We supply sail-training ships and ocean yachts, whose navigators must fix a position when the electronics fail.
We want a hand-held marine sextant of our own, made to be kept and repaired for decades.

1. Quantity: 200 a year. It is a premium product: accuracy and repair come before cost.
2. It measures angles from 3° below zero up to at least 100°, and reads directly to 1′ or finer.
3. The same angle, set again from either side, reads the same within 1′.
4. The index arm sweeps freely, stays where it is let go, and locks. Locked, it must not slip under a 15 N push along the arc.
5. Once locked, it can still be set finely through at least 2° of reading either way. A change of 1′ must take at least 1 mm of finger movement.
6. The sun's image and the horizon can each be dimmed in steps. Each dark glass moves separately, stays where put, and survives a 15 N push against its stop.
7. It comes with two sighting tubes: one magnifies at least 3 times with an upright image, the other gives a wider view for finding the sun. Both use the M21 × 0.75 thread of the tubes our customers already own.
8. Both mirrors can be corrected aboard with hand tools.
9. Mass is at most 1.4 kg with both tubes. Fingers need at least 20 mm between grip and frame.
10. It can be put down on a chart table without resting on its optics, grip or controls.
11. Without the tubes it stows in a space of 250 × 230 × 110 mm.
12. It gets salt spray, is never immersed, and is wiped with fresh water after use.
13. The maker is a small instrument workshop working mainly in brass, with skilled bench fitters. It has no dividing engine, and dies do not pay at this volume.

---

**What one minute means in metal**

A mirror turns a ray twice as far as it turns itself, so 1′ of reading is half a minute of arm. At a scale radius of 166 mm that is 166 × 0.5/60 × π/180 = 0.024 mm. Every loose fit between mirror and scale spends from this sum.

The stowage space sets the radius. A scale of 200 mm radius with 7 mm of limb outside it, spanning 69°, is 2 × 207 × sin 34.5° = 234 mm wide, over the 230 allowed. At 120 mm the divisions crowd. I put the scale's rim at 167 mm and the limb's at 174, which makes the limb 197 mm wide.

For reading I weigh a worm with a drum against a vernier. A worm reads faster, but its rack must be as true as a scale, and it then wears in salt and grit. A vernier touches nothing. I divide the arc every 20′, which is 0.48 mm, and put 40 vernier parts on 39 divisions: 20′/40 = 30″. Sixty parts would give 20″, but they span 19.7° of reading. At 110° they would need an arc divided to 130°, and mine ends at 125°. With 40 parts, a scale division and a vernier part differ by 0.012 mm, so an f 25 magnifier swings over them.

**The pivot**

A parallel shaft with 0.02 mm of play could shift the reading by 2 × 0.02/166 rad, or 0.8′. I use a 1 in 10 taper instead, phosphor bronze in brass, lapped as a pair until the arm runs 0.05 mm above the limb. A wave spring keeps the cone home. The price is height: 0.002 mm of wear on diameter lowers the arm by 0.02 mm, which is all the vernier's clearance. The pair must stay greased and clean. Decades of use can still wear that much away, so three rings of 0.02 mm brass foil are to go in the box with each sextant; they aren't in the model yet. One of them, laid between the cone's flange and the arm, lifts the arm by 0.02 mm again. The index bracket comes off for this, and its mirror is then set anew.

The frame is sand-cast brass, 4 mm thick with 3 mm ribs behind. Aluminium would be lighter, but it corrodes against bronze in salt water and does not soft-solder readily; the brass instrument is within the mass limit anyway. Castings have pores, so the limb is rolled brass, soldered into a rebate 0.5 mm deep, with a nickel silver scale set into it. Limb and scale are faced and divided after soldering, about the frame's own socket, because an offset of 0.01 mm between the two centres costs up to 0.4′.

**Holding the arm, then creeping it**

A block rides in a curved slot in the arm's foot. Its lip lies on the limb, and a plate behind pinches the limb when an M4 screw is turned. At the worst contact the plate's toe receives 2.5/10.5 of the screw's pull. The limb is kept oiled, so I count on a friction of only 0.1. To hold 15 N on two faces, the toe needs 75 N and the screw 315 N. That takes about 0.2 × 4 × 315 = 252 N mm, or 36 N at the rim of the 14 mm knob. A coil spring under the knob keeps some drag when the clamp is slack. It works against an estimated 0.8 N of the arm's weight along the arc when the sextant is held upright. A spring of 13 N would give only 13 × 0.24 × 2 × 0.1 = 0.6 N, so this one gives about 25 N: 25 × 0.24 × 2 × 0.1 = 1.2 N. It is wound 8 mm across from 1 mm spring-hard wire, with three working turns, which makes 70 000 × 1⁴/(8 × 7³ × 3) = 8.5 N/mm. From 10.8 mm free it is pressed in by 2.9 mm when the clamp is half a turn slack. The screw's neck is 5.6 mm thick, to clear the spring's 6 mm bore. If the plate's toe bears at the limb's rim instead, it receives 4/7.5 of the pull, and the hand sweeps against 25 × 0.53 × 2 × 0.1 = 2.7 N. On a dry limb the arm will then sweep more stiffly.

The fine screw joins the locked block to the arm. It is M3 × 0.5 at 185 mm radius, so a turn moves the arm 0.155° and the reading 18.6′. On a 16 mm knob, 1′ is 2.7 mm of rim. The slot allows 1.5° of arm each way. Because the block follows a curve, nut and bearing swivel in 60° cone seats. The nut is slit, so the fitter can pinch out its play.

**Two rays into one eye**

The index mirror, 39 × 27 mm, stands over the pivot, and its centre sets the line of sight 21 mm above the frame. The half-silvered horizon glass stands 65 mm from the pivot. Each glass rests on three pads and is drawn back by a folded clip, so it is not bent. The index bracket rocks on a ridge under two pulling screws and one pushing screw. The horizon glass also turns, on a table whose lever sits between two opposed capstan screws.

There are four dark glasses for the sun and three for the horizon. Spacers that cannot turn stop one shade dragging the next, and the pin squeezes disc springs to set the friction. A horizon shade parks at a quarter turn. An index shade would stand in the incoming ray there, so it folds a half turn. A 15 N push at an index shade's far corner acts about 39 mm from the bracket's edge. The two M2 screws sit 2 mm from that edge and take 15 × 39/2 = 293 N between them, about 71 MPa each.

For the telescope, an f 100 objective with an f 25 convex eyepiece would be 125 mm long and invert the image. An f −25 eye lens gives 100/25 = 4 times, upright, in a tube 73 mm long when shut. The second tube has no lenses, only a 3 mm peephole and an 11 mm stop. The ring that takes either tube rises and falls to balance the two images.

**Making and finishing**

At 200 a year, frame and arm are sand cast and milled on their fitting faces, which asks for draft on the ribs and round inside corners. Tubes, posts, cells, legs and knobs are turned from bar. Brackets, block and ring are milled from bar. Shades, spacers, clips and cover are laser cut from sheet. The rosewood grip is turned and flatted. Glass, lenses, slotted screws, dowels, spring washers and felt are bought.

Most brass is painted black or varnished. The fine screw and clamp spring are 316 stainless; its nut and bearing are greased bronze. The limb's face stays bare from the scale outward, because 0.02 mm of varnish would fill the vernier's gap.

**Order of assembly**

Limb, scale and ring socket are soldered to the frame, and the pivot socket is screwed on. The grip follows, since the arm will cover its inner screw. The arm is built up with pivot, vernier (soldered at a trial fit, lying on the arc over a foil), cover, block and fine screw, then dropped into its socket and held from behind by spring, washer and screw, which the cap covers. Clamp and legs come next, then mirrors, shades, ring and magnifier. The mirrors are set last.

**Against the brief**

1. Quantity: the processes suit 200 a year. Cost: not costed. Repair: mirrors, shades and pivot unscrew, but decades of service aren't shown; the cone's rate of wear must be measured.
2. Range and reading: met, −5° to 110°, to 30″. It does not reach 120°: the arm meets the horizon table. At 110° the index mirror shows only 39 × cos 77.5° = 8.4 mm of width, so the image dims. Above about 106° the magnifier meets the parked horizon shades, which must be swung in for the reading.
3. Repeating within 1′: to be tested. The arc is divided on a mill, so each instrument also needs a table of errors.
4. Staying put: the sum allows it upright, with 1.2 N of drag against 0.8 N of weight. With the sextant tilted until the arm lies level, the weight pulls about 0.8/sin 34.5° = 1.4 N, so the clamp spring must press harder before release. Locking: the sum allows it. Sweeping: up to 2.7 N of drag, and more once the spring presses harder. All three are to be tested on an oiled limb.
5. Fine setting: met if the screw stands near mid-travel when the arm is locked, with 3° of reading each way from there and 2.7 mm for 1′. Forcing the screw at the end of its travel can bend it; this stays open until it has end stops in line with its axis.
6. Dark glasses: dimming in steps is met, from density 0.6 up to 6.6 for the sun and 5.1 for the horizon. Their infrared and ultraviolet densities must be had from the glass maker before anyone looks at the sun. Separate movement is met. Friction and the 15 N push are to be tested.
7. Tubes: met, 4 times and upright, on M21 × 0.75. The telescope's field is narrow, an estimated 1.7°. With the plain tube, the direct view is bounded by the horizon bracket's 13 × 7.5 mm window, at most 6° by 3.6°.
8. Mirror correction: met, but coarse. One capstan turn moves the horizon glass 0.45/14 rad, or 3.7° of reading, so a small remaining error is noted and subtracted.
9. Mass and grip: met, 1.15 kg and 24.8 mm.
10. Putting down: met. Two legs and the pivot cap end 55 mm behind the frame's face, 7.8 mm beyond the grip.
11. Stowage: met with the arm near mid-arc, about 215 × 197 × 93 mm.
12. Salt: to be tested. The bare limb will tarnish and needs an oiled cloth.
13. Workshop: met; no piece needs a die or a dividing engine.

design.py (build123d, millimetres) builds the pieces and their assembly, and ends with product, the parts list, where each made piece names the folder of its shop programs. Its other words: bodies: what moves as one, the first standing still; joins: how the copies of a body hold; joints: a tree, each at 0 in the pose drawn; stops: copies that meet at the end of a range; loops: pins that close a linkage; couples: gears, screws, belts and cables; springs: their two ends; order: each copy with the way it comes from, and how far; show: about six seconds of the product at work; stands: false if it is held, hung or bolted down; in_place: wound, tied or threaded where it sits; yearly: how many are made in a year; spec: the ratings, loads, sizes and flows of such a product. Part 1 of 2:

FILE: design.py
"""Marine vernier sextant, with a telescope and a sight tube standing beside it."""

from math import asin, atan, atan2, cos, degrees, hypot, radians, sin, sqrt, tan

from build123d import *


# The instrument's own axes: origin at the pivot on the frame's face, x along the middle bar, z out of the face.
GAP, PLAY, SEAM = 0.05, 0.04, 0.1  # between sliding faces; off a running shaft; for solder or cement
CORNER = 1.6  # inside corners that a mill leaves
PITCH = {2: 0.4, 2.5: 0.45, 3: 0.5, 4: 0.7, 14: 1, 16: 0.5, 18: 0.5, 21: 0.75}  # ISO metric, fine from M14
HEADS = {"cheese": {2: (3.8, 1.3), 2.5: (4.5, 1.6), 3: (5.5, 2)}, "pan": {2.5: (5, 1.5)},  # DIN 84, DIN 85
         "countersunk": {2: (3.8, 1.2), 3: (5.6, 1.65), 4: (7.5, 2.2)}}  # DIN 963
CLEAR = {2: 2.2, 2.5: 2.7, 3: 3.2, 4: 4.3}  # clearance holes, ISO 273
SINK = {d: d + 2 * (high + GAP) for d, (_, high) in HEADS["countersunk"].items()}  # the heads lie just under the face
# Spring washers as plain rings: bore, diameter, height as squeezed (their free heights stand in their names)
MAGNIFIER_SPRING, KNOB_SPRING, CENTRE_SPRING = (4.3, 8, 0.7), (2.2, 4.5, 0.45), (8, 9.6, 3)
SHADE_SPRING, TABLE_SPRING = (3.2, 6, 0.4), (6.2, 12.5, 0.55)

# Frame, limb and scale
FRAME_T, HUB_R = 4, 22
BAR_OUTER, BAR_INNER = ((10, 12.5), (148, 73.5)), ((18.5, 0), (152, 65))  # the two edges of a radial bar
CROSS_X, CROSS_W, MIDDLE_W, BOSS_R = 106.5, 12.5, (11, 9), 6
RIB_W, RIB_H, DRAFT, FRAME_RIB = 3, 3, 2, ((38, 17), (126, 57.5))  # the frame's ribs are on its back
RING_LUG = [(29.5, 20), (29, 23), (33.5, 35.5, -10), (45, 42), (51, 44), (63.5, 38.5, -10.5), (65, 35)]
SHADE_LUGS = [(11, -10), (4, -17.3), (24, -37.3), (26.5, -35.5), (37.5, -38.5, 6.5), (45, -48),
              (58.5, -49), (60.5, -67.5), (69.5, -66.5), (76, -55), (96, -52.5, 16.5), (97.5, -49)]
LIMB_IN, LIMB_OUT, LIMB_HALF, LIMB_T = 160, 174, 34.5, 1.5
LIMB_SINK = 0.5  # the limb lies in a rebate, whose three shoulders centre it on the pivot
SCALE_IN, SCALE_OUT, SCALE_T, SCALE_ROOM = 163.5, 167, 0.8, 0.15
BARE_IN = SCALE_IN - SCALE_ROOM  # from here to its rim the limb's face takes no varnish, as vernier and block run there
READ_FROM, READ_TO, DIVISION = -5, 125, 1 / 6  # degrees of reading; 20 minutes of reading in degrees of arc
TICK_DEPTH, TICK_ANGLE, TICK_LENGTHS = 0.025, 60, (1.8, 2.4, 3)  # hairlines 0.03 wide
SCALE_CIRCLES = (164.3, 164.9)  # the lines that run along the arc
LEG_R, LEG_ANGLE, LEG_L, LEG_D, LEG_TIP = 164, 24.5, 49, 7, 3.5
LEG_PAD, LEG_STUD = 2, 5

# Handle
HANDLE_Z, HANDLE_SPAN, HANDLE_L, HANDLE_D, HANDLE_T = -38, 77, 57, 33, 18
HANDLE_X = CROSS_X - HANDLE_SPAN / 2
TANG_D, TANG_L, TANG_FLAT = 12, 15.5, 4
TANG_PIN_D, TANG_PIN_L, PILLAR_D = 6, 14, 8
TANG_HOLE = (HANDLE_SPAN - HANDLE_L) / 2
PILLAR_L = -HANDLE_Z - TANG_FLAT - FRAME_T

# Pivot
CENTRE_D, CENTRE_T, CENTRE_PILOT, CENTRE_PCR = 18, 3, 6, 6.5
TAPER_BIG, TAPER_SMALL, TAPER_L, SQUARE = 10, 7.8, 22, 4.3  # 1 in 10; the pair is lapped until the arm lies over the limb
TAPER_ROOM, CENTRE_NECK = 0.5, 7  # the flange stands clear, so that the spring draws the cone home as it wears
SOCKET_SEAT, SOCKET_D, SOCKET_T, SOCKET_PCR, CAP_THREAD, CAP_SEAT = 20, 32, 2.5, 13, 14, -17
WASHER_T, CAP_DEPTH, END_THREAD = 1.5, 10.5, 6.8

# Index arm and vernier; the arm's x runs along it
ARM_POSE, ARM_ZERO = 16.5, 25  # its angle as drawn, and where it reads zero
ARM_Z, ARM_T = LIMB_T + GAP, 2.5
ARM_TOP = ARM_Z + ARM_T
HEAD_R, SHANK = 23.5, ((20, 11), (144.5, 7.5))
FOOT_IN, FOOT_OUT, FOOT_HALF = 155.5, 191, 7.5
ARM_RIB = (26, 33, 147.5, 150.5)  # where it starts, is full height, begins to fall, and ends
WINDOW_IN, WINDOW_OUT, WINDOW_HALF = 161.5, 170.5, 5.1
VERNIER_IN, VERNIER_SLOPE, VERNIER_PARTS = 166, 30, 40  # 40 parts on 39 divisions read to 30 seconds
VERNIER_EDGE, VERNIER_Z = 0.05, LIMB_T + 0.02  # a feather edge, soldered in while it lies on the arc over a foil
VERNIER_STEP = DIVISION * (VERNIER_PARTS - 1) / VERNIER_PARTS
VERNIER_ZERO = VERNIER_STEP * VERNIER_PARTS / 2
SCALE_ZERO = ARM_ZERO + VERNIER_ZERO

# Clamp and tangent screw
COVER_IN, COVER_T, COVER_BEVEL, COVER_SCREW_R, COVER_ANGLE = 171.5, 2.5, 1, 175, 6.5
SLOT_IN, SLOT_OUT, BLOCK_HALF, FINE = 172, 188.5, 3.5, 1.5  # FINE: degrees of arm each way
CLAMP_R, CLAMP_IN, HEEL_IN, HEEL_OUT, CLAMP_T, DOWEL_Y = 177.5, 169.5, 180, 181.5, 2.5, 5.5
CLAMP_D, CLAMP_L, CLAMP_NECK, DOWEL_HOLE, LIMB_ROOM = 14, 9, 5.6, 2.4, 0.3
DRAG_WIRE, DRAG_D, DRAG_L = 1, 8, 7.5  # the spring that keeps the slack clamp dragging on the limb: 3 working turns, 10.8 free, 25 N
TANGENT_R, TANGENT_Z = 185, -1.2
NUT_SEAT, SWIVEL_D, SWIVEL_PIN, NUT_THREAD = 1.2, 6, 4, 3.8
BEARING_W, BEARING_FLAT, BEARING_PIN, BEARING_THREAD = 4.6, 2.5, 3, 3.2
SEAT_D, SEAT_ANGLE = 5.2, 60  # nut and bearing swivel in cone seats, which leave them no shake
COLLAR_END, THREAD_END, KNOB_SQUARE, KNOB_SEAT, KNOB_FLOOR, KNOB_WELL = -12, -29, 2.2, 7.5, 10.5, 8
SQUARE_SEAT = KNOB_SEAT - 0.3  # the knob floats on its square, so the spring under its nut takes out the end play
KNOB_D, KNOB_L, KNOB_NECK, KNOB_Z = 16, 12.5, 4.4, BEARING_W / 2
KNOB_NUT = KNOB_Z + KNOB_FLOOR + KNOB_SPRING[2]
LEAF_W, LEAF_T, LEAF_FLAT, LEAF_WING, LEAF_ANGLE, LEAF_BEND = 6, 0.4, 8, 9, 5, 1
LEAF_Z = ARM_TOP + COVER_T + LEAF_WING * sin(radians(LEAF_ANGLE))

# Mirrors; a mount's y points out of the glass
SIGHT_Z, MIRROR_SKEW = 21, 2
INDEX_GLASS, HORIZON_GLASS = (39, 3, 27), (18, 2, 21)  # wide, thick, high; inside their clips
INDEX_SILVER, HORIZON_SILVER = 1.6, -1.2  # y of the glass's back
FOOT_T, RIDGE, UPRIGHT_T, PAD, PAD_D, PAD_H = 3, 0.5, 2.5, 0.3, 2.5, 5  # ridges and pads
SHELF = FOOT_T + RIDGE
CLIP_T, CLIP_BEND, CLIP_ROOM, CLIP_LIP = 0.6, 0.5, 0.7, 3.5  # folded edges are round
CLIP_BACK = -(PAD + UPRIGHT_T + CLIP_ROOM + CLIP_T)
INDEX_BUSH_Z, HORIZON_BUSH_Z, BUSH_D = 14, 7, 4.5  # each clip's screw pulls inside the triangle of its pads
CLEAR_VIEW, WIDE_CORNER = (13, 10.5, 18), 2.6  # the view: wide, from, to
INDEX_PULL, INDEX_PUSH = [(-14, -7.5), (14, -7.5)], (0, -15.5)
HORIZON_PULL, HORIZON_PUSH = [(-4.5, -8), (4.5, -8)], (0, 7.5)
HORIZON_R, HORIZON_ANGLE, TABLE_D, TABLE_T = 65, -42.5, 24.5, 2.5
TABLE_TOP = SIGHT_Z - HORIZON_GLASS[2] / 2 - SHELF
TABLE_NECK, TABLE_PIN, LEVER_T, LEVER_W = 8.5, 6, 4, 3.5
LEVER_Z, LEVER_FIT = -FRAME_T - TABLE_SPRING[2] - LEVER_T, 0.04  # the lever is pressed onto its square, clear of the frame
YOKE_ANGLE, YOKE_W, YOKE_L, YOKE_END, YOKE_T, YOKE_GAP, CAPSTAN_Y = -28, 17.5, 12, -17.5, 5, 8, -14
YOKE_SCREWS = [(-6.5, -8), (6.5, -8)]
CAPSTAN_D, CAPSTAN_H, CAPSTAN_L, CAPSTAN_HOLE = 5, 3.5, 8.5, 1.5
BEAM_ANGLE = -40.5  # of the ray between the mirrors; it leaves the index glass's face, 2.5 beside the pivot
SIGHT_ANGLE = 2 * (ARM_ZERO + MIRROR_SKEW) - BEAM_ANGLE  # of the ray that leaves the horizon glass

# Shades; a hinge's z runs along its pin
SHADE_T, SPACER_T, KNUCKLE, HINGE_PIN = 2.5, 0.5, 3.5, 3
SHADE_PITCH = SHADE_T + SPACER_T
BASE_T, CHEEK_T, PIN_D, PIN_HEAD, PIN_SLOT = 2.5, 3, 5, 1.5, 0.8
FORK_ROOM = 1.4  # before the stack, for two disc springs and the scatter of the sheets
PIN_Z = BASE_T + KNUCKLE
SHADE_RISE = SIGHT_Z - PIN_Z
INDEX_SHADES, HORIZON_SHADES, SHADE_W, SHADE_H, SHADE_ROUND = 4, 3, 28, 26, 27
INDEX_FILTER_X = 13  # from the hinge to the ray between the mirrors, on which glass and frame are centred
SWINGS = {INDEX_SHADES: 180, HORIZON_SHADES: 90}  # an index shade folds over, behind the frame and out of the incoming ray
BASE_X = {INDEX_SHADES: (KNUCKLE, 7.5), HORIZON_SHADES: (-4.5, 4.5)}  # a bracket's base, which stops the shades both ways
FILTER_D, FILTER_T, FILTER_SEAT = 22, 1.6, 2  # the glass and its seat
PIP_D, PIP_PIN, PIP_L, PIP_INSET = 2.5, 1.2, 2, 2.3

# Magnifier
POST_X, POST_D, POST_H = 85.5, 16.5, 7
POST_PIN, POST_SQUARE, POST_THREADS = 4, 3, (4.5, 4.4)  # threads: deep, below and above
POST_FLOAT = 0.4  # the washer floats on its square, so its screw sets the friction whatever the arm's sheet measures
SWING_L, SWING_W, SWING_T, SWING_POSE, EYE_D, LOOP_D, LOOP_BLEND = 79.5, 4, 4, 25, 9, 22, 4
CELL_THREAD, CELL_STUD, CELL_H, CELL_FLOOR, CELL_DISH, CELL_EYE, LENS_D = 16, SWING_T, 14, 12.5, 15.5, 5, 12.7
DISH_Z = CELL_H - 0.4

# Telescope ring and tubes
RING_AWAY, RING_D, RING_THREAD, STEM_T, LUG_R, RISER_D, RISER_TOP = 82.5, 27, 21, 4.5, 9, 9.5, 3.5
RISER_BODY, RISER_END, RISER_BORE, RISER_SEAT, KEEPER_Z = 13, -22, 8, -16, -19
RISER_FLANGE, RISER_FLANGE_T, STEADY = 17.5, 5, (0, -6.8)  # a steady pin aims the socket at the horizon glass
STEADY_SUNK, STEADY_DEPTH = 2.2, 4  # the pin in the frame's back; its hole in the flange
STEM_W, STEM_END, STEM_THREAD, RISER_TIP = 6, -13.5, 11, -5.5
RISE = (-2, 3)  # as far as the horizon shades cover the view
GIB_D, GIB_L, GIB_SINK = 2.5, 6, 0.6  # the gib screw bears in a notch of the stem: it takes out shake and stops the rise
GIB_Z, GIB_X = -FRAME_T - RISER_FLANGE_T / 2, (STEM_W - PLAY) / 2 - GIB_SINK
TUBE_D, TUBE_BORE, FLANGE_D, SHOULDER, EYE_THREAD, EYE_L = 19.5, 17.5, 24.5, 33, 18, 4.3  # z runs from the eye
TELESCOPE_L, SIGHT_TUBE_L, OBJECTIVE_RIM, THREAD_TOP = 71.5, 82, 1.3, SHOULDER + 6.5
OBJECTIVE_STUD, OBJECTIVE_SEAT, CELL_SOCKET, APERTURE, OBJECTIVE_T, OBJECTIVE_F = 4.5, 0.3, 6, 13.5, 2.5, 100
DRAW_L, OPTIC_D, EYE_WALL, EYE_STOP, PEEP, FELT_Z, FELT_W, FELT_SEAT = 34, 15, 1.2, 6, 3, 25, 5, 16.3
EYE_LENS_T, EYE_LENS_F = 4, -25  # the horizon is sharp with the draw tube part way out, so it focuses both ways
FIELD_STOP, STOP_T = 11, 2  # keeps the sight tube's field inside the shades

ROLL, LEAN = 26.5, 8
TELESCOPE_AT, SIGHT_TUBE_AT = (-72.5, -10), (-46.5, 5)


def polar(r, angle):
    return r * cos(radians(angle)), r * sin(radians(angle))


HORIZON = Pos(*polar(HORIZON_R, HORIZON_ANGLE))
HORIZON_MOUNT = HORIZON * Rot(0, 0, ARM_ZERO + MIRROR_SKEW)
YOKE = HORIZON * Rot(0, 0, YOKE_ANGLE)
SIGHT = HORIZON * Rot(0, 0, SIGHT_ANGLE - 90)
RING = SIGHT * Pos(0, RING_AWAY)
INDEX_HINGE = Rot(0, 0, 45) * Pos(-INDEX_FILTER_X, -29, PIN_Z) * Rot(90, 0, 0)
HORIZON_HINGE = SIGHT * Pos(SHADE_RISE, -12.5, PIN_Z) * Rot(90, 0, 0)  # so far out that the nearest shade passes the table
INDEX_MOUNT = Rot(0, 0, 180 + MIRROR_SKEW)
LEGS = [polar(LEG_R, side * LEG_ANGLE) for side in (1, -1)]
PILLARS = [(CROSS_X, 0), (CROSS_X - HANDLE_SPAN, 0)]
SOCKET_SCREWS = [polar(SOCKET_PCR, a) for a in (60, 180, 300)]
CENTRE_SCREWS = [polar(CENTRE_PCR, a) for a in (90, 210, 330)]
COVER_SCREWS = [polar(COVER_SCREW_R, COVER_ANGLE), polar(COVER_SCREW_R, -COVER_ANGLE), polar(TANGENT_R, COVER_ANGLE)]
BEARING = polar(TANGENT_R, -COVER_ANGLE)
DOWELS = [(CLAMP_R, DOWEL_Y), (CLAMP_R, -DOWEL_Y)]
STACKS = [(INDEX_HINGE, INDEX_SHADES), (HORIZON_HINGE, HORIZON_SHADES)]
BASE_SCREWS = {count: (1.5, count * SHADE_PITCH - 2.3) for _, count in STACKS}
BRACKET_SCREWS = [(hinge * Pos(sum(BASE_X[count]) / 2, -PIN_Z, z)).position for hinge, count in STACKS for z in BASE_SCREWS[count]]
ON_Z = (Align.CENTER, Align.CENTER, Align.MIN)
FLIP = Rot(180, 0, 0)


def outline(*points):
    """A face through (x, y) corners; a third number is the radius of the arc that ends there, clockwise if positive."""
    with BuildSketch() as face:
        with BuildLine():
            for start, end in zip(points[-1:] + points, points):
                RadiusArc(start[:2], end[:2], end[2]) if len(end) > 2 else Line(start[:2], end)
        make_face()
    return face.sketch if face.sketch.face().normal_at().Z > 0 else Sketch([-face.sketch.face()])


def section(*points):
    """The half section of a turned piece, through (diameter, z) corners."""
    return Plane.XZ * outline(*((d / 2, *rest) for d, *rest in points))


def sector(inner, outer, half):
    return outline((*polar(inner, -half), inner), polar(outer, -half), (*polar(outer, half), -outer), polar(inner, half))


def relief(d):
    return max(1.1, 1.6 * PITCH[d])


def stud(d, shoulder, tip):
    """Corners of an outside thread from its shoulder: relief, crest and chamfer."""
    out, depth = 1 if tip > shoulder else -1, 0.7 * PITCH[d]
    root, start = d - 2 * depth, shoulder + out * relief(d)
    return [(root, shoulder), (root, start), (d, start), (d, tip - out * depth), (root, tip)]


def blind(d, mouth, end):
    """Corners of a tapped blind hole, from its mouth to the drill's point."""
    p = PITCH[d] if end > mouth else -PITCH[d]
    core = d - PITCH[d]
    return [(d, mouth), (d, end), (core, end), (core, end + 2 * p), (0, end + 2 * p + 0.3 * core * p / PITCH[d])]


def holes(d, places, z=0):
    with Locations(Pos(0, 0, z)), Locations(*places):
        Hole(d / 2)


def countersinks(d, places, face):
    with Locations(face), Locations(*places):
        CounterSinkHole(CLEAR[d] / 2, SINK[d] / 2, counter_sink_angle=90)


def cone_seat(place):
    with Locations(place):
        CounterSinkHole(SWIVEL_PIN / 2, SEAT_D / 2, counter_sink_angle=SEAT_ANGLE)


def square_end(across, z0, z1, rotation=0):
    """Mills four flats on a shaft."""
    with BuildSketch(Plane.XY.offset(z0)) as waste:
        Circle(across)
        Rectangle(across, across, rotation, mode=Mode.SUBTRACT)
    extrude(waste.sketch, z1 - z0, mode=Mode.SUBTRACT)


def round_inside_corners(plan, radius=CORNER):
    """Fillets each inside corner of a sketch, where its two edges have room."""
    face, corners = plan.face(), []
    for v in face.vertices():
        p = Vector(v)
        edges = [e for e in face.edges() if min((e @ 0 - p).length, (e @ 1 - p).length) < 1e-4]
        a, b = [e % 0 if (e @ 0 - p).length < 1e-4 else -(e % 1) for e in edges]
        half = radians(a.get_angle(b) / 2)
        if half < 1.5 and not face.is_inside(p + (a + b) * 0.1) and min(e.length for e in edges) > radius / tan(half):
            corners.append(v)
    fillet(corners, radius)


def frame_outline():
    with BuildSketch() as windows:
        add(outline(BAR_INNER[0], (LIMB_OUT, 0), BAR_INNER[1]))
        mirror(about=Plane.XZ)
        Circle(LIMB_IN, mode=Mode.INTERSECT)
        with Locations((CROSS_X, 0)):
            Rectangle(CROSS_W, LIMB_IN, mode=Mode.SUBTRACT)
        with Locations(((CROSS_X + LIMB_IN) / 2, 0)):
            add(outline(*((x * (LIMB_IN - CROSS_X) / 2, y * MIDDLE_W[x > 0] / 2) for x, y in ((-1, -1), (1, -1), (1, 1), (-1, 1)))), mode=Mode.SUBTRACT)
        with Locations(PILLARS[1]):
            Circle(BOSS_R, mode=Mode.SUBTRACT)
        add(outline((0, -BOSS_R), (PILLARS[1][0], -BOSS_R), (PILLARS[1][0], BOSS_R), (0, BOSS_R)), mode=Mode.SUBTRACT)
        fillet([v for v in windows.vertices() if abs(v.Y) > 1], CORNER)
    with BuildSketch() as plan:
        add(outline((0, 0), (LIMB_IN + 2, 0), (*BAR_OUTER[1], -LIMB_IN), BAR_OUTER[0]))
        mirror(about=Plane.XZ)
        add(sector(LIMB_IN, LIMB_OUT, LIMB_HALF))
        Circle(HUB_R)
        with Locations(RING):
            Circle(LUG_R)
        add(outline(*RING_LUG))
        with Locations(HORIZON):
            Circle(TABLE_D / 2 - 0.2)
        add(outline(*SHADE_LUGS))
        round_inside_corners(plan)
        add(windows.sketch, mode=Mode.SUBTRACT)
    return plan.sketch


def frame_ribs():
    (x0, y0), (x1, y1) = FRAME_RIB
    with BuildPart() as ribs:
        with BuildSketch(Plane.XY.offset(-FRAME_T)):
            with Locations(((x0 + x1) / 2, (y0 + y1) / 2)):
                SlotCenterToCenter(hypot(x1 - x0, y1 - y0), RIB_W + 1, rotation=degrees(atan2(y1 - y0, x1 - x0)))
            mirror(about=Plane.XZ)
        extrude(amount=RIB_H, dir=(0, 0, -1), taper=DRAFT)
    return ribs.part


def make_frame():
    with BuildPart() as frame:
        extrude(frame_outline(), FRAME_T, dir=(0, 0, -1))
        add(frame_ribs())
        with Locations(Pos(0, 0, -FRAME_T - LEG_PAD)), Locations(*LEGS):
            Cylinder(LEG_D / 2 + 1, LEG_PAD, align=ON_Z)
        extrude(sector(LIMB_IN, LIMB_OUT + 1, LIMB_HALF + 1), -LIMB_SINK, mode=Mode.SUBTRACT)
        holes(SOCKET_SEAT, [(0, 0)])
        holes(3, SOCKET_SCREWS)
        holes(4, LEGS)
        holes(RISER_D, [RING])
        with Locations(RING * Pos(*STEADY, -FRAME_T) * FLIP):
            Hole(1, STEADY_SUNK + 0.6)
        holes(TABLE_PIN, [HORIZON])
        holes(2, [YOKE * Pos(p) for p in YOKE_SCREWS])
        holes(CLEAR[2], BRACKET_SCREWS)
        countersinks(4, PILLARS, Plane.XY)
    return frame.part


def make_limb():
    with BuildPart() as limb:
        extrude(Pos(0, 0, -LIMB_SINK) * sector(LIMB_IN, LIMB_OUT, LIMB_HALF), LIMB_SINK + LIMB_T)
        extrude(Pos(0, 0, LIMB_T) * sector(SCALE_IN - SCALE_ROOM, SCALE_OUT + SCALE_ROOM, LIMB_HALF + 1), -SCALE_T, mode=Mode.SUBTRACT)
    return limb.part


def tick_length(n, parts=3):
    """Longer at each whole degree or minute, which has so many parts, and longest at each fifth."""
    return TICK_LENGTHS[(n % parts == 0) + (n % (5 * parts) == 0)]


def vee():
    half = 2 * TICK_DEPTH * tan(radians(TICK_ANGLE / 2))
    return outline((0, -TICK_DEPTH), (half, TICK_DEPTH), (-half, TICK_DEPTH))


def tick(length):
    """One engraved line, along x from the origin."""
    with BuildPart() as line:
        extrude(Plane.YZ * vee(), length)
    return line.part

def make_scale():
    lines = {length: Pos(SCALE_OUT - length, 0, SCALE_T) * tick(length + 0.2) for length in TICK_LENGTHS}
    ticks = [Rot(0, 0, SCALE_ZERO - n * DIVISION) * lines[tick_length(n)] for n in range(3 * READ_FROM, 3 * READ_TO + 1)]
    with BuildPart() as scale:
        extrude(sector(SCALE_IN, SCALE_OUT, LIMB_HALF), SCALE_T)
        for r in SCALE_CIRCLES:
            revolve(Rot(0, 0, -45) * (Plane.XZ * Pos(r, SCALE_T) * vee()), Axis.Z, 90, mode=Mode.SUBTRACT)
        add(ticks, mode=Mode.SUBTRACT)
    return scale.part


def make_leg():
    with BuildPart() as leg:
        revolve(section((0, -LEG_L), (LEG_TIP - 2, -LEG_L), (LEG_TIP, 1 - LEG_L, -1), (LEG_D - 1, -6), (LEG_D, -5.5), (LEG_D, 0),
                        *stud(4, 0, LEG_STUD), (0, LEG_STUD)), Axis.Z)
    return leg.part

def make_handle():
    end = HANDLE_L / 2
    with BuildPart() as handle:
        revolve(section((0, 0), (HANDLE_D, 0), (24.5, 15.5, -31), (17.5, 19.5, -14), (15.5, 25, 3.5), (HANDLE_T, 26.5), (HANDLE_T, end - 1), (HANDLE_T - 2, end, -1),
                        (TANG_PIN_D + SEAM, end), (TANG_PIN_D + SEAM, end - TANG_PIN_L - 1), (0, end - TANG_PIN_L - 2.8)), Axis.Z)
        mirror(about=Plane.XY)
        Box(HANDLE_T + 0.4, 2 * HANDLE_D, 2 * HANDLE_L, mode=Mode.INTERSECT)
    return handle.part


def make_tang():
    with BuildPart() as tang:
        revolve(section((0, -TANG_PIN_L), (TANG_PIN_D - 1, -TANG_PIN_L), (TANG_PIN_D, 0.5 - TANG_PIN_L), (TANG_PIN_D, 0), (TANG_D, 0),
                        (TANG_D, TANG_L - 1), (TANG_D - 2, TANG_L), (0, TANG_L)), Axis.Z)
        with Locations((TANG_FLAT + TANG_D / 2, 0, 0)):
            Box(TANG_D, TANG_D, TANG_L, align=ON_Z, mode=Mode.SUBTRACT)
        holes(4, [Pos(0, 0, TANG_HOLE) * Rot(0, 90, 0)])
    return tang.part


def make_pillar():
    with BuildPart() as pillar:
        Cylinder(PILLAR_D / 2, PILLAR_L, align=ON_Z)
        Hole(CLEAR[4] / 2)
    return pillar.part


TAPER_TOP = ARM_Z - CENTRE_T - TAPER_ROOM
TAPER_END = TAPER_TOP - TAPER_L
CENTRE_SHOULDER = TAPER_END - CENTRE_SPRING[2]


def taper(z):
    return TAPER_SMALL + (TAPER_BIG - TAPER_SMALL) * (z - TAPER_END) / TAPER_L, z


def make_socket():
    back = -FRAME_T - SOCKET_T
    with BuildPart() as socket:
        revolve(section(taper(TAPER_END), *stud(CAP_THREAD, CAP_SEAT, TAPER_END)[::-1], (CAP_THREAD + 2, CAP_SEAT), (CAP_THREAD + 2, back),
                        (SOCKET_D, back), (SOCKET_D, -FRAME_T), (SOCKET_SEAT - 0.02, -FRAME_T), (SOCKET_SEAT - 0.02, TAPER_TOP - 0.3),
                        (SOCKET_SEAT - 0.62, TAPER_TOP), (TAPER_BIG + 0.6, TAPER_TOP), taper(TAPER_TOP - 0.3)), Axis.Z)
        holes(CLEAR[3], SOCKET_SCREWS)
    return socket.part


def make_centre():
    end, cone, flange = CENTRE_SHOULDER - WASHER_T + 0.1, TAPER_END + TAPER_ROOM, ARM_Z - CENTRE_T
    with BuildPart() as centre:
        revolve(section(*blind(3, end, end + END_THREAD)[::-1], (6, end), (6, CENTRE_SHOULDER), (CENTRE_NECK, CENTRE_SHOULDER), (CENTRE_NECK, cone),
                        taper(cone), taper(flange), (CENTRE_D, flange), (CENTRE_D, ARM_Z), (CENTRE_PILOT - 0.02, ARM_Z),
                        (CENTRE_PILOT - 0.02, ARM_TOP - 0.5), (CENTRE_PILOT - 0.62, ARM_TOP - 0.2), (0, ARM_TOP - 0.2)), Axis.Z)
        square_end(SQUARE - PLAY, end, CENTRE_SHOULDER)
        holes(2, CENTRE_SCREWS)
    return centre.part


def make_centre_washer():
    with BuildPart() as washer:
        with BuildSketch():
            Circle(5.5)
            Rectangle(SQUARE + 0.1, SQUARE + 0.1, mode=Mode.SUBTRACT)
        extrude(amount=WASHER_T)
    return washer.part


def make_pivot_cap():
    tip = -FRAME_T - LEG_PAD - LEG_L - CAP_SEAT
    with BuildPart() as cap:
        revolve(section((0, tip), (LEG_TIP - 2, tip), (LEG_TIP, tip + 1, -1), (LEG_D + 1, -22), (CAP_THREAD + 3, -16.5, 6), (CAP_THREAD + 3, 0),
                        *blind(CAP_THREAD, 0, -CAP_DEPTH)), Axis.Z)
    return cap.part


def arm_outline():
    with BuildSketch() as plan:
        add(outline((0, 0), (FOOT_IN + 2, 0), polar(FOOT_IN + 2, FOOT_HALF), polar(FOOT_IN, FOOT_HALF), (154, 17.5), (145, 9, 9.5), *SHANK[::-1]))
        mirror(about=Plane.XZ)
        add(sector(FOOT_IN + 1, FOOT_OUT, FOOT_HALF))
        Circle(HEAD_R)
        round_inside_corners(plan)
    return plan.sketch


def arm_rib():
    start, rise, fall, end = ARM_RIB
    with BuildPart() as rib:
        with BuildSketch(Plane.XY.offset(ARM_T)):
            with Locations(((start + end) / 2, 0)):
                Rectangle(end - start, RIB_W)
            with Locations((POST_X, 0)):
                Rectangle(POST_D + 0.4, POST_D, mode=Mode.SUBTRACT)
        extrude(amount=RIB_H, taper=DRAFT)
        side = outline((start, ARM_T), (end, ARM_T), (end, ARM_T + 1), (fall, ARM_T + RIB_H), (rise, ARM_T + RIB_H), (start, ARM_T + 1))
        extrude(Plane.XZ * side, RIB_W, both=True, mode=Mode.INTERSECT)
    return rib.part


def make_index_arm():
    with BuildPart() as arm:
        extrude(arm_outline(), ARM_T)
        add(arm_rib())
        with BuildSketch() as openings:
            add(sector(WINDOW_IN, WINDOW_OUT, WINDOW_HALF))
            add(sector(SLOT_IN, SLOT_OUT, BLOCK_HALF + FINE))
            fillet(openings.vertices(), CORNER)
        extrude(amount=ARM_T, mode=Mode.SUBTRACT)
        holes(CENTRE_PILOT, [(0, 0)])
        cone_seat(Pos(BEARING) * FLIP)
        holes(2.5, [INDEX_MOUNT * Pos(p) for p in INDEX_PULL])
        countersinks(2, CENTRE_SCREWS, Pos(0, 0, ARM_T))
        countersinks(2, [(x, -y) for x, y in COVER_SCREWS], FLIP)
        countersinks(3, [(POST_X, 0)], FLIP)
    return arm.part


def vernier_outline():
    with BuildSketch() as plan:
        add(sector(VERNIER_IN, WINDOW_OUT - GAP, WINDOW_HALF - 0.02))
        fillet(plan.vertices().sort_by(Axis.X)[-2:], CORNER)
    return plan.sketch


def make_vernier():
    edge = Pos(VERNIER_IN, 0, VERNIER_EDGE) * Rot(0, -VERNIER_SLOPE, 0)
    ticks = [Rot(0, 0, VERNIER_ZERO - n * VERNIER_STEP) * edge * Pos(-0.2, 0, 0) * tick(tick_length(n, 2) + 0.2) for n in range(VERNIER_PARTS + 1)]
    with BuildPart() as vernier:
        extrude(vernier_outline(), ARM_T)
        rise = tan(radians(VERNIER_SLOPE))
        bevel = Plane.XZ * outline((0, 0), (VERNIER_IN - VERNIER_EDGE / rise, 0), (VERNIER_IN + 6, VERNIER_EDGE + 6 * rise), (0, 5))
        revolve(Rot(0, 0, -10) * bevel, Axis.Z, 20, mode=Mode.SUBTRACT)
        add(ticks, mode=Mode.SUBTRACT)
    return vernier.part


def make_cover_plate():
    with BuildPart() as cover:
        extrude(sector(COVER_IN, FOOT_OUT, FOOT_HALF), COVER_T)
        chamfer(cover.edges().group_by(Axis.Z)[-1].filter_by(GeomType.CIRCLE).sort_by(SortBy.RADIUS)[0], COVER_BEVEL)
        with BuildSketch():
            SlotArc(Edge.make_circle(TANGENT_R, start_angle=-FINE, end_angle=FINE), SWIVEL_PIN + 0.5)
        extrude(amount=COVER_T, mode=Mode.SUBTRACT)
        holes(2, COVER_SCREWS)
        with Locations((*BEARING, COVER_T)):
            CounterSinkHole((BEARING_PIN + SEAM) / 2, SINK[2] / 2, counter_sink_angle=90)
    return cover.part


def make_block():
    with BuildPart() as block:
        with BuildSketch(Plane.XY.offset(ARM_TOP)) as plan:
            add(sector(SLOT_IN + PLAY, SLOT_OUT - PLAY, BLOCK_HALF))
            fillet(plan.vertices(), CORNER + 0.2)
        extrude(amount=-ARM_TOP - FRAME_T)
        for inner, outer, z in ((LIMB_IN, LIMB_OUT + LIMB_ROOM, LIMB_T), (LIMB_IN, HEEL_IN, 0.5 - FRAME_T), (HEEL_OUT, FOOT_OUT, NUT_SEAT)):
            extrude(Pos(0, 0, z) * sector(inner, outer, FOOT_HALF), -10, mode=Mode.SUBTRACT)
        holes(4, [(CLAMP_R, 0)])
        holes(2, DOWELS)
        cone_seat(Pos(TANGENT_R, 0, NUT_SEAT) * FLIP)
    return block.part


def make_clamp_plate():
    with BuildPart() as plate:
        with BuildSketch() as plan:
            add(sector(CLAMP_IN, HEEL_OUT, 3))
            fillet(plan.vertices(), 1.5)
        extrude(amount=CLAMP_T)
        holes(CLEAR[4], [(CLAMP_R, 0)])
        holes(DOWEL_HOLE, DOWELS)
    return plate.part


def make_clamp_screw():
    end = -DRAG_L - 4
    with BuildPart() as screw:
        revolve(section((0, end), (CLAMP_D - 1, end), (CLAMP_D, end + 0.5), (CLAMP_D, -DRAG_L - 0.5), (CLAMP_D - 1, -DRAG_L), (CLAMP_NECK, -DRAG_L),
                        (CLAMP_NECK, 0), *stud(4, 0, CLAMP_L), (0, CLAMP_L)), Axis.Z)
    return screw.part


def make_clamp_spring():
    return make_ring(DRAG_D - 2 * DRAG_WIRE, DRAG_D, DRAG_L)


def swivel_section(seat, top, pin, depth):
    """A post about the tangent screw's axis, with a cone and a tapped pin."""
    cone = [(d, seat + (SEAT_D - d) / 2 / tan(radians(SEAT_ANGLE / 2))) for d in (SWIVEL_D, pin)]
    return section((0, -3.5), (SWIVEL_D - 0.6, -3.5), (SWIVEL_D, -3.2), *cone, (pin, top), *blind(2, top, top - depth))


def make_tangent_nut():
    with BuildPart() as nut:
        revolve(swivel_section(NUT_SEAT - TANGENT_Z, LEAF_Z - TANGENT_Z, SWIVEL_PIN - PLAY, NUT_THREAD), Axis.Z)
        holes(3, [Rot(90, 0, 0)])
        with Locations(FLIP):
            Box(1, SWIVEL_D, SWIVEL_D, align=ON_Z, mode=Mode.SUBTRACT)  # the fitter pinches this slit to take out backlash; drawn open
    return nut.part


BEARING_TOP = ARM_TOP + COVER_T - 1.5  # short of its screw's head, which draws the post up until both cones bear


def make_tangent_bearing():
    with BuildPart() as bearing:
        revolve(swivel_section(ARM_Z - TANGENT_Z, BEARING_TOP - TANGENT_Z, BEARING_PIN, BEARING_THREAD), Axis.Z)
        holes(3, [Rot(90, 0, 0)])
        with Locations((0, 0, BEARING_FLAT - 4)), GridLocations(0, BEARING_W + 2, 1, 2):
            Box(SWIVEL_D, 2, 8, mode=Mode.SUBTRACT)
    return bearing.part


def make_tangent_screw():
    seat, floor, tip = KNOB_Z + SQUARE_SEAT, KNOB_NUT - relief(2), KNOB_NUT + 2
    with BuildPart() as screw:
        revolve(section((0, THREAD_END), *stud(3, COLLAR_END, THREAD_END)[::-1], (KNOB_NECK, COLLAR_END), (KNOB_NECK, -KNOB_Z), (3 - PLAY, -KNOB_Z),
                        (3 - PLAY, floor), *stud(2, floor, tip), (0, tip)), Axis.Z)
        square_end(KNOB_SQUARE - PLAY, seat, floor)
    return screw.part


def make_tangent_knob():
    with BuildPart() as knob:
        revolve(section((3, 0), (KNOB_NECK, 0), (KNOB_NECK, 6.3), (9, 8.8, 2.5), (KNOB_D - 0.6, 9.3), (KNOB_D, 9.6), (KNOB_D, 10.6), (KNOB_D - 1, 10.6),
                        (KNOB_D - 1, 11.2), (KNOB_D, 11.2), (KNOB_D, KNOB_L - 0.3), (KNOB_D - 0.6, KNOB_L), (KNOB_WELL, KNOB_L),
                        (KNOB_WELL, KNOB_FLOOR), (0, KNOB_FLOOR), (0, KNOB_SEAT), (3, KNOB_SEAT)), Axis.Z)
        Box(KNOB_SQUARE, KNOB_SQUARE, KNOB_L, align=ON_Z, mode=Mode.SUBTRACT)
    return knob.part


def make_leaf_spring():
    x, drop = polar(LEAF_WING, LEAF_ANGLE)
    with BuildPart() as leaf:
        with BuildSketch(Plane.YZ):
            with BuildLine():
                FilletPolyline((LEAF_FLAT / 2 + x, -drop), (LEAF_FLAT / 2, 0), (-LEAF_FLAT / 2, 0), (-LEAF_FLAT / 2 - x, -drop), radius=LEAF_BEND)
                offset(amount=LEAF_T, side=Side.RIGHT)
            make_face()
        extrude(amount=LEAF_W / 2, both=True)
        holes(CLEAR[2], [(0, 0)])
    return leaf.part


def upright(glass):
    """The wall behind a glass, with three pads; z = 0 is the shelf."""
    w, _, h = glass
    with BuildPart() as wall:
        with Locations((0, -PAD - UPRIGHT_T / 2, 0)):
            Box(w + 1, UPRIGHT_T, h, align=ON_Z)
        with BuildSketch(Plane.XZ):
            Rectangle(w + 1, PAD_H, align=(Align.CENTER, Align.MIN))
            RectangleRounded(w - 2 * PAD_D, 2 * PAD_H, WIDE_CORNER, align=(Align.CENTER, Align.MIN), mode=Mode.SUBTRACT)
            with Locations((0, h - 1.5)):
                Circle(PAD_D / 2)
        extrude(amount=PAD)
    return wall.part


def clear_view():
    w, low, high = CLEAR_VIEW
    with BuildSketch(Plane.XZ) as view:
        with Locations((0, (low + high) / 2)):
            RectangleRounded(w, high - low, WIDE_CORNER)
    return view.sketch


def make_index_bracket():
    half, front = INDEX_GLASS[0] / 2 + CLIP_ROOM + CLIP_T, INDEX_SILVER + INDEX_GLASS[1] + CLIP_T
    with BuildPart() as bracket:
        with BuildSketch():
            add(outline((0, front), (0, -20.5), (3.5, -20.5), (half - 7.5, -11.5, 9), (half, -4, -7.5), (half, front)))
            mirror(about=Plane.YZ)
        extrude(amount=SHELF)
        with Locations((0, front - 1.5 - half, 0)):
            Box(2 * half, 2 * half, RIDGE, align=ON_Z, mode=Mode.SUBTRACT)  # leaves the ridge that it rocks on
        add(Pos(0, INDEX_SILVER, SHELF) * upright(INDEX_GLASS))
        holes(CLEAR[2.5], INDEX_PULL)
        holes(2.5, [INDEX_PUSH])
    return bracket.part


def make_horizon_bracket():
    with BuildPart() as bracket:
        Cylinder(TABLE_D / 2, SHELF, align=ON_Z)
        with Locations((0, 2, 0)):
            Box(TABLE_D, TABLE_D, RIDGE, align=ON_Z, mode=Mode.SUBTRACT)  # leaves the ridge that it rocks on
        add(Pos(0, HORIZON_SILVER, SHELF) * upright(HORIZON_GLASS))
        extrude(Pos(0, 0, SHELF) * clear_view(), 6, both=True, mode=Mode.SUBTRACT)
        holes(CLEAR[2], HORIZON_PULL)
        holes(2.5, [HORIZON_PUSH])
    return bracket.part


def folded_loop(x, y):
    """The section of strip folded round a rectangle."""
    with BuildSketch() as loop:
        RectangleRounded(x + 2 * CLIP_T, y + 2 * CLIP_T, CLIP_BEND + CLIP_T)
        RectangleRounded(x, y, CLIP_BEND, mode=Mode.SUBTRACT)
    return loop.sketch


def make_clip(glass, bush_z):
    """A back with a top and two sides, whose lips draw the glass against the pads."""
    w, front, h = glass
    side, top, back, fold = w / 2 + CLIP_ROOM, h + CLIP_ROOM, CLIP_BACK + CLIP_T, CLIP_T + CLIP_BEND
    ahead = (Align.CENTER, Align.MIN, Align.MIN)
    with BuildPart() as clip:
        extrude(Pos(0, (front + back) / 2) * folded_loop(2 * side, front - back), top - CLIP_BEND)
        with Locations((0, front - CLIP_BEND, 0)):
            Box(2 * (side + CLIP_T - CLIP_LIP), fold, top, align=ahead, mode=Mode.SUBTRACT)
            with Locations((0, 0, PAD_H)):
                Box(2 * w, fold, top, align=ahead, mode=Mode.SUBTRACT)
        with BuildPart():
            extrude(Plane.YZ * Pos((front + back) / 2, 0) * folded_loop(front - back, 2 * top), side + CLIP_T, both=True)
            split(bisect_by=Plane.XY.offset(top + CLIP_T - CLIP_LIP))
            with Locations((0, CLIP_BACK, top)), GridLocations(2 * (side + CLIP_T), 0, 2, 1):
                Box(2 * fold, 2 * fold, 2 * CLIP_LIP, mode=Mode.SUBTRACT)
        with Locations(Pos(0, back, bush_z) * Rot(90, 0, 0)):
            Hole((BUSH_D + SEAM) / 2, 1)
        if glass == HORIZON_GLASS:
            extrude(clear_view(), 6, mode=Mode.SUBTRACT)
    return clip.part


def make_clip_bush():
    """Its flange lies inside the clip and takes the screw's thrust."""
    with BuildPart() as bush:
        revolve(section((2, -CLIP_T - 0.3), (6, -CLIP_T - 0.3), (6, -CLIP_T), (BUSH_D, -CLIP_T), (BUSH_D, 1.5), (BUSH_D - 1, 2), (2, 2)), Axis.Z)
    return bush.part


def make_horizon_table():
    end, under = LEVER_Z + 0.2, TABLE_TOP - TABLE_T
    with BuildPart() as table:
        revolve(section(*blind(3, end, end + END_THREAD)[::-1], (TABLE_PIN - 1.5, end), (TABLE_PIN - PLAY, end + 0.7), (TABLE_PIN - PLAY, 0),
                        (TABLE_NECK, 0), (TABLE_NECK, under), (TABLE_D, under), (TABLE_D, TABLE_TOP), (0, TABLE_TOP)), Axis.Z)
        square_end(SQUARE + LEVER_FIT, end, LEVER_Z + LEVER_T, YOKE_ANGLE - ARM_ZERO - MIRROR_SKEW)
        holes(2, HORIZON_PULL)
    return table.part


def make_horizon_lever():
    with BuildPart() as lever:
        with BuildSketch() as plan:
            Circle(4.8)
            Rectangle(LEVER_W, 1.3 - CAPSTAN_Y, align=(Align.CENTER, Align.MAX))
            round_inside_corners(plan)
            Rectangle(SQUARE, SQUARE, mode=Mode.SUBTRACT)
        extrude(amount=LEVER_T)
    return lever.part


def make_yoke():
    with BuildPart() as yoke:
        with BuildSketch():
            with Locations((0, YOKE_END)):
                Rectangle(YOKE_W, YOKE_L, align=(Align.CENTER, Align.MIN))
            with Locations((0, YOKE_END + 1.5)):
                RectangleRounded(YOKE_GAP, 20, CORNER, align=(Align.CENTER, Align.MIN), mode=Mode.SUBTRACT)
        extrude(amount=YOKE_T)
        holes(CLEAR[2], YOKE_SCREWS)
        holes(2.5, [Pos(0, CAPSTAN_Y, YOKE_T / 2) * Rot(0, 90, 0)])
    return yoke.part

def make_capstan_screw():
    with BuildPart() as screw:
        revolve(section((0, -CAPSTAN_L), *stud(2.5, 0, -CAPSTAN_L)[::-1], (CAPSTAN_D, 0), (CAPSTAN_D, CAPSTAN_H - 0.2),
                        (CAPSTAN_D - 0.4, CAPSTAN_H), (0, CAPSTAN_H)), Axis.Z)
        holes(CAPSTAN_HOLE, [Rot(90, 0, 0), Rot(0, 90, 0)], CAPSTAN_H / 2)
    return screw.part


def stack_width(count):
    return count * SHADE_PITCH

def make_shade_bracket(count):
    """A fork, so that the pin is carried at both ends."""
    x0, x1 = BASE_X[count]
    base = outline((x0, -PIN_Z), (x1, -PIN_Z), (x1, -KNUCKLE), (x0, -KNUCKLE))
    with BuildPart() as bracket:
        extrude(Pos(0, 0, -FORK_ROOM) * base, FORK_ROOM + stack_width(count))
        with BuildSketch(Plane.XY.offset(-FORK_ROOM - CHEEK_T), Plane.XY.offset(stack_width(count))):
            add(base)
            Circle(KNUCKLE)
            make_hull()
        extrude(amount=CHEEK_T)
        with Locations(Pos(0, 0, -FORK_ROOM - CHEEK_T) * FLIP):
            CounterBoreHole(HINGE_PIN / 2, PIN_D / 2, CHEEK_T)
        holes(2, [Pos((x0 + x1) / 2, 0, z) * Rot(90, 0, 0) for z in BASE_SCREWS[count]])
    return bracket.part


def make_shade_pin(count):
    """Its head slides through one cheek and presses springs and stack against the other: turning it sets the friction."""
    d, start, tip = HINGE_PIN - PLAY, stack_width(count) - PITCH[HINGE_PIN], stack_width(count) + CHEEK_T
    head, top, under = PIN_D - PLAY, -FORK_ROOM - CHEEK_T - PIN_HEAD, -2 * SHADE_SPRING[2]
    with BuildPart() as pin:
        revolve(section((0, top), (head - 0.6, top), (head, top + 0.3), (head, under), (d, under), (d, start), (HINGE_PIN, start), (HINGE_PIN, tip - 0.35),
                        (HINGE_PIN - 0.7, tip), (0, tip)), Axis.Z)
        with Locations((0, 0, top)):
            Box(1, 7, PIN_SLOT, align=ON_Z, mode=Mode.SUBTRACT)
    return pin.part


def make_shade_spacer(count):
    """Its foot bears on the bracket's base and keeps it from turning either way."""
    x0, x1 = BASE_X[count]
    with BuildPart() as spacer:
        with BuildSketch():
            Circle(KNUCKLE)
            if count == INDEX_SHADES:
                add(outline((0, 0), (0, -PIN_Z), (x0, -PIN_Z), (x0, -KNUCKLE), (x1, -KNUCKLE), (x1, 0)))
            else:
                Rectangle(2 * KNUCKLE, KNUCKLE, align=(Align.CENTER, Align.MAX))
            Circle(CLEAR[HINGE_PIN] / 2, mode=Mode.SUBTRACT)
        extrude(amount=SPACER_T)
    return spacer.part


def knuckle(heel):
    """Corners of a shade's tail: each of its two flats is a stop on the bracket, and the round between them runs clear."""
    r = KNUCKLE - 0.3
    return [(-KNUCKLE, r), (-r, 0), (0, -r, -r), (r, -KNUCKLE), (heel, -KNUCKLE)]


def glaze(x):
    with Locations(Pos(x, SHADE_RISE) * FLIP):
        CounterBoreHole(FILTER_D / 2 - 0.8, (FILTER_D + SEAM) / 2, FILTER_SEAT)
    holes(HINGE_PIN, [(0, 0)])


SHADE_NEAR, SHADE_FAR, SHADE_TOP = INDEX_FILTER_X - SHADE_W / 2, INDEX_FILTER_X + SHADE_W / 2, SHADE_RISE + SHADE_H / 2
PIP_X = {"A": SHADE_FAR - PIP_INSET, "B": SHADE_NEAR + PIP_INSET}


def make_index_shade(kind):
    low, heel = SHADE_TOP - SHADE_H, BASE_X[INDEX_SHADES][1]
    with BuildPart() as shade:
        extrude(outline(*knuckle(heel), (heel, low - 2), (heel + 2, low, 2), (SHADE_FAR, low), (SHADE_FAR, SHADE_TOP), (SHADE_NEAR, SHADE_TOP),
                        (SHADE_NEAR, PIN_Z + KNUCKLE), (-KNUCKLE, PIN_Z)), SHADE_T)
        glaze(INDEX_FILTER_X)
        with Locations(Pos(PIP_X[kind], SHADE_TOP, SHADE_T / 2) * Rot(90, 0, 0)):
            Hole(PIP_PIN / 2, PIP_L + 0.5)
    return shade.part


def make_horizon_shade():
    heel = BASE_X[HORIZON_SHADES][1]
    with BuildPart() as shade:
        with BuildSketch() as plan:
            add(outline(*knuckle(heel), (heel, -0.5), (12, 7), (7, 12), (-0.5, heel), (-KNUCKLE, heel)))
            with Locations((SHADE_RISE, SHADE_RISE)):
                Circle(SHADE_ROUND / 2)
            round_inside_corners(plan)
        extrude(amount=SHADE_T)
        glaze(SHADE_RISE)
    return shade.part


def make_pip():
    with BuildPart() as pip:
        revolve(section((0, -PIP_L), (PIP_PIN - GAP, -PIP_L), (PIP_PIN - GAP, 0), (PIP_D, 0), (PIP_D, 1), (0, 1 + PIP_D / 2, -PIP_D / 2)), Axis.Z)
    return pip.part


SWING_Z = POST_H + MAGNIFIER_SPRING[2]
POST_SEAT = SWING_Z + SWING_T
POST_SHOULDER = POST_SEAT - POST_FLOAT


def make_magnifier_post():
    top = POST_SHOULDER + WASHER_T - 0.1
    with BuildPart() as post:
        revolve(section(*blind(3, 0, POST_THREADS[0])[::-1], (POST_D, 0), (POST_D, 0.8), (POST_D - 2, 0.8), (8, 6, 6), (8, POST_H), (POST_PIN - PLAY, POST_H),
                        (POST_PIN - PLAY, top), *blind(2, top, top - POST_THREADS[1])), Axis.Z)
        square_end(POST_SQUARE - PLAY, POST_SHOULDER, top)
    return post.part


def make_magnifier_arm():
    with BuildPart() as arm:
        with BuildSketch() as plan:
            Circle(EYE_D / 2)
            Rectangle(SWING_L, SWING_W, align=(Align.MIN, Align.CENTER))
            with Locations((SWING_L, 0)):
                Circle(LOOP_D / 2)
            round_inside_corners(plan, LOOP_BLEND)
        extrude(amount=SWING_T)
        holes(POST_PIN, [(0, 0)])
        holes(CELL_THREAD, [(SWING_L, 0)])
    return arm.part


def make_magnifier_washer():
    with BuildPart() as washer:
        revolve(section((0, 0), (EYE_D + 0.2, 0), (EYE_D + 0.2, 0.6), (6.4, WASHER_T), (0, WASHER_T)), Axis.Z)
        Box(POST_SQUARE, POST_SQUARE, WASHER_T, align=ON_Z, mode=Mode.SUBTRACT)
    return washer.part


def make_magnifier_cell():
    bore = LENS_D + SEAM
    with BuildPart() as cell:
        revolve(section((bore, -CELL_STUD), *stud(CELL_THREAD, 0, -CELL_STUD)[::-1], (20, 0), (20, 1.2), (18.6, 1.2), (18.6, 3), (17.4, 3.6),
                        (17.4, CELL_H - 0.3), (16.8, CELL_H), (CELL_DISH, CELL_H), (CELL_DISH, DISH_Z), (CELL_EYE, DISH_Z),
                        (CELL_EYE, CELL_FLOOR), (bore, CELL_FLOOR)), Axis.Z)
    return cell.part


def make_telescope_ring():
    end = STEM_END - SIGHT_Z
    with BuildPart() as ring:
        with BuildSketch() as plan:
            Circle(RING_D / 2)
            Rectangle(STEM_W - PLAY, -end, align=(Align.CENTER, Align.MAX))
            round_inside_corners(plan)
        extrude(amount=(STEM_T - PLAY) / 2, both=True)
        with Locations((-GIB_X, GIB_Z - SIGHT_Z - sum(RISE) / 2)):
            Box(STEM_W, RISE[1] - RISE[0] + GIB_D, STEM_T, align=(Align.MAX, Align.CENTER, Align.CENTER), mode=Mode.SUBTRACT)
        holes(RING_THREAD, [(0, 0)])
        revolve(Rot(-90, 0, 0) * section(*blind(3, end, end + STEM_THREAD), (0, end)), Axis.Y, mode=Mode.SUBTRACT)
    return ring.part


def make_ring_socket():
    back = -FRAME_T - RISER_FLANGE_T
    with BuildPart() as socket:
        revolve(section((RISER_BORE, RISER_END), (RISER_BODY, RISER_END), (RISER_BODY, back), (RISER_FLANGE, back), (RISER_FLANGE, -FRAME_T),
                        (RISER_D - SEAM, -FRAME_T), (RISER_D - SEAM, RISER_TOP - 0.4), (RISER_D - 0.9, RISER_TOP), (0, RISER_TOP), (0, RISER_SEAT),
                        (RISER_BORE, RISER_SEAT)), Axis.Z)
        Box(STEM_W, STEM_T, -2 * RISER_END, mode=Mode.SUBTRACT)
        with Locations((*STEADY, -FRAME_T)):
            Hole(1, STEADY_DEPTH)
        with Locations(Pos(LUG_R, 0, KEEPER_Z) * Rot(0, 90, 0)):
            Hole(1, LUG_R)
        with Locations(Pos(-LUG_R, 0, GIB_Z) * Rot(0, -90, 0)):
            Hole(GIB_D / 2, LUG_R)
    return socket.part


def make_rising_screw():
    journal, under = RISER_BORE - PLAY, RISER_END - 0.1
    with BuildPart() as screw:
        revolve(section((0, under - 3), (RISER_BODY - 0.6, under - 3), (RISER_BODY, under - 2.7), (RISER_BODY, under), (journal, under),
                        (journal, KEEPER_Z - 1.1), (4.6, KEEPER_Z - 1.1), (4.6, KEEPER_Z + 1.1), (journal, KEEPER_Z + 1.1), (journal, RISER_SEAT),
                        *stud(3, RISER_SEAT, RISER_TIP), (0, RISER_TIP)), Axis.Z)
    return screw.part


def tube_collar():
    """Corners of the bead, flange and M21 x 0.75 thread by which a tube screws into the ring."""
    return [(TUBE_D, SHOULDER - 4.2), (20.3, SHOULDER - 3.8), (20.3, SHOULDER - 3), (FLANGE_D, SHOULDER - 0.4, -3.5), (FLANGE_D, SHOULDER),
            *stud(RING_THREAD, SHOULDER, THREAD_TOP), (TUBE_D, THREAD_TOP)]


def eye_end():
    """Corners of the M18 x 0.5 thread for a dark cap, and its bead."""
    return [*stud(EYE_THREAD, EYE_L - 1, 0)[::-1], (20.6, EYE_L - 1), (20.6, EYE_L)]


def make_sight_tube():
    with BuildPart() as tube:
        revolve(section((PEEP, 0), *eye_end(), (TUBE_D, EYE_L), *tube_collar(), (TUBE_D, SIGHT_TUBE_L), (TUBE_BORE, SIGHT_TUBE_L), (TUBE_BORE, EYE_L + 1),
                        (OPTIC_D, EYE_L + 1), (OPTIC_D, EYE_WALL), (PEEP, EYE_WALL)), Axis.Z)
    return tube.part


def make_field_stop():
    return make_ring(FIELD_STOP, TUBE_BORE - SEAM, STOP_T)


def make_telescope_body():
    with BuildPart() as body:
        revolve(section((TUBE_BORE, EYE_L), (TUBE_D, EYE_L), *tube_collar(), (TUBE_D, TELESCOPE_L), (EYE_THREAD, TELESCOPE_L),
                        (EYE_THREAD, TELESCOPE_L - CELL_SOCKET), (TUBE_BORE, TELESCOPE_L - CELL_SOCKET)), Axis.Z)
    return body.part


def make_draw_tube():
    d = TUBE_BORE - PLAY
    with BuildPart() as tube:
        revolve(section((EYE_STOP, 0), *eye_end(), (d, EYE_L), (d, FELT_Z), (FELT_SEAT, FELT_Z), (FELT_SEAT, FELT_Z + FELT_W),
                        (d, FELT_Z + FELT_W), (d, DRAW_L - 0.4), (d - 0.6, DRAW_L), (OPTIC_D + SEAM, DRAW_L),
                        (OPTIC_D + SEAM, EYE_WALL), (EYE_STOP, EYE_WALL)), Axis.Z)
    return tube.part


def make_objective_cell():
    with BuildPart() as cell:
        revolve(section((OPTIC_D + SEAM, -OBJECTIVE_STUD), *stud(EYE_THREAD, 0, -OBJECTIVE_STUD)[::-1], (20, 0), (20, OBJECTIVE_RIM - 0.3), (19.4, OBJECTIVE_RIM),
                        (APERTURE, OBJECTIVE_RIM), (APERTURE, OBJECTIVE_SEAT), (OPTIC_D + SEAM, OBJECTIVE_SEAT)), Axis.Z)
    return cell.part
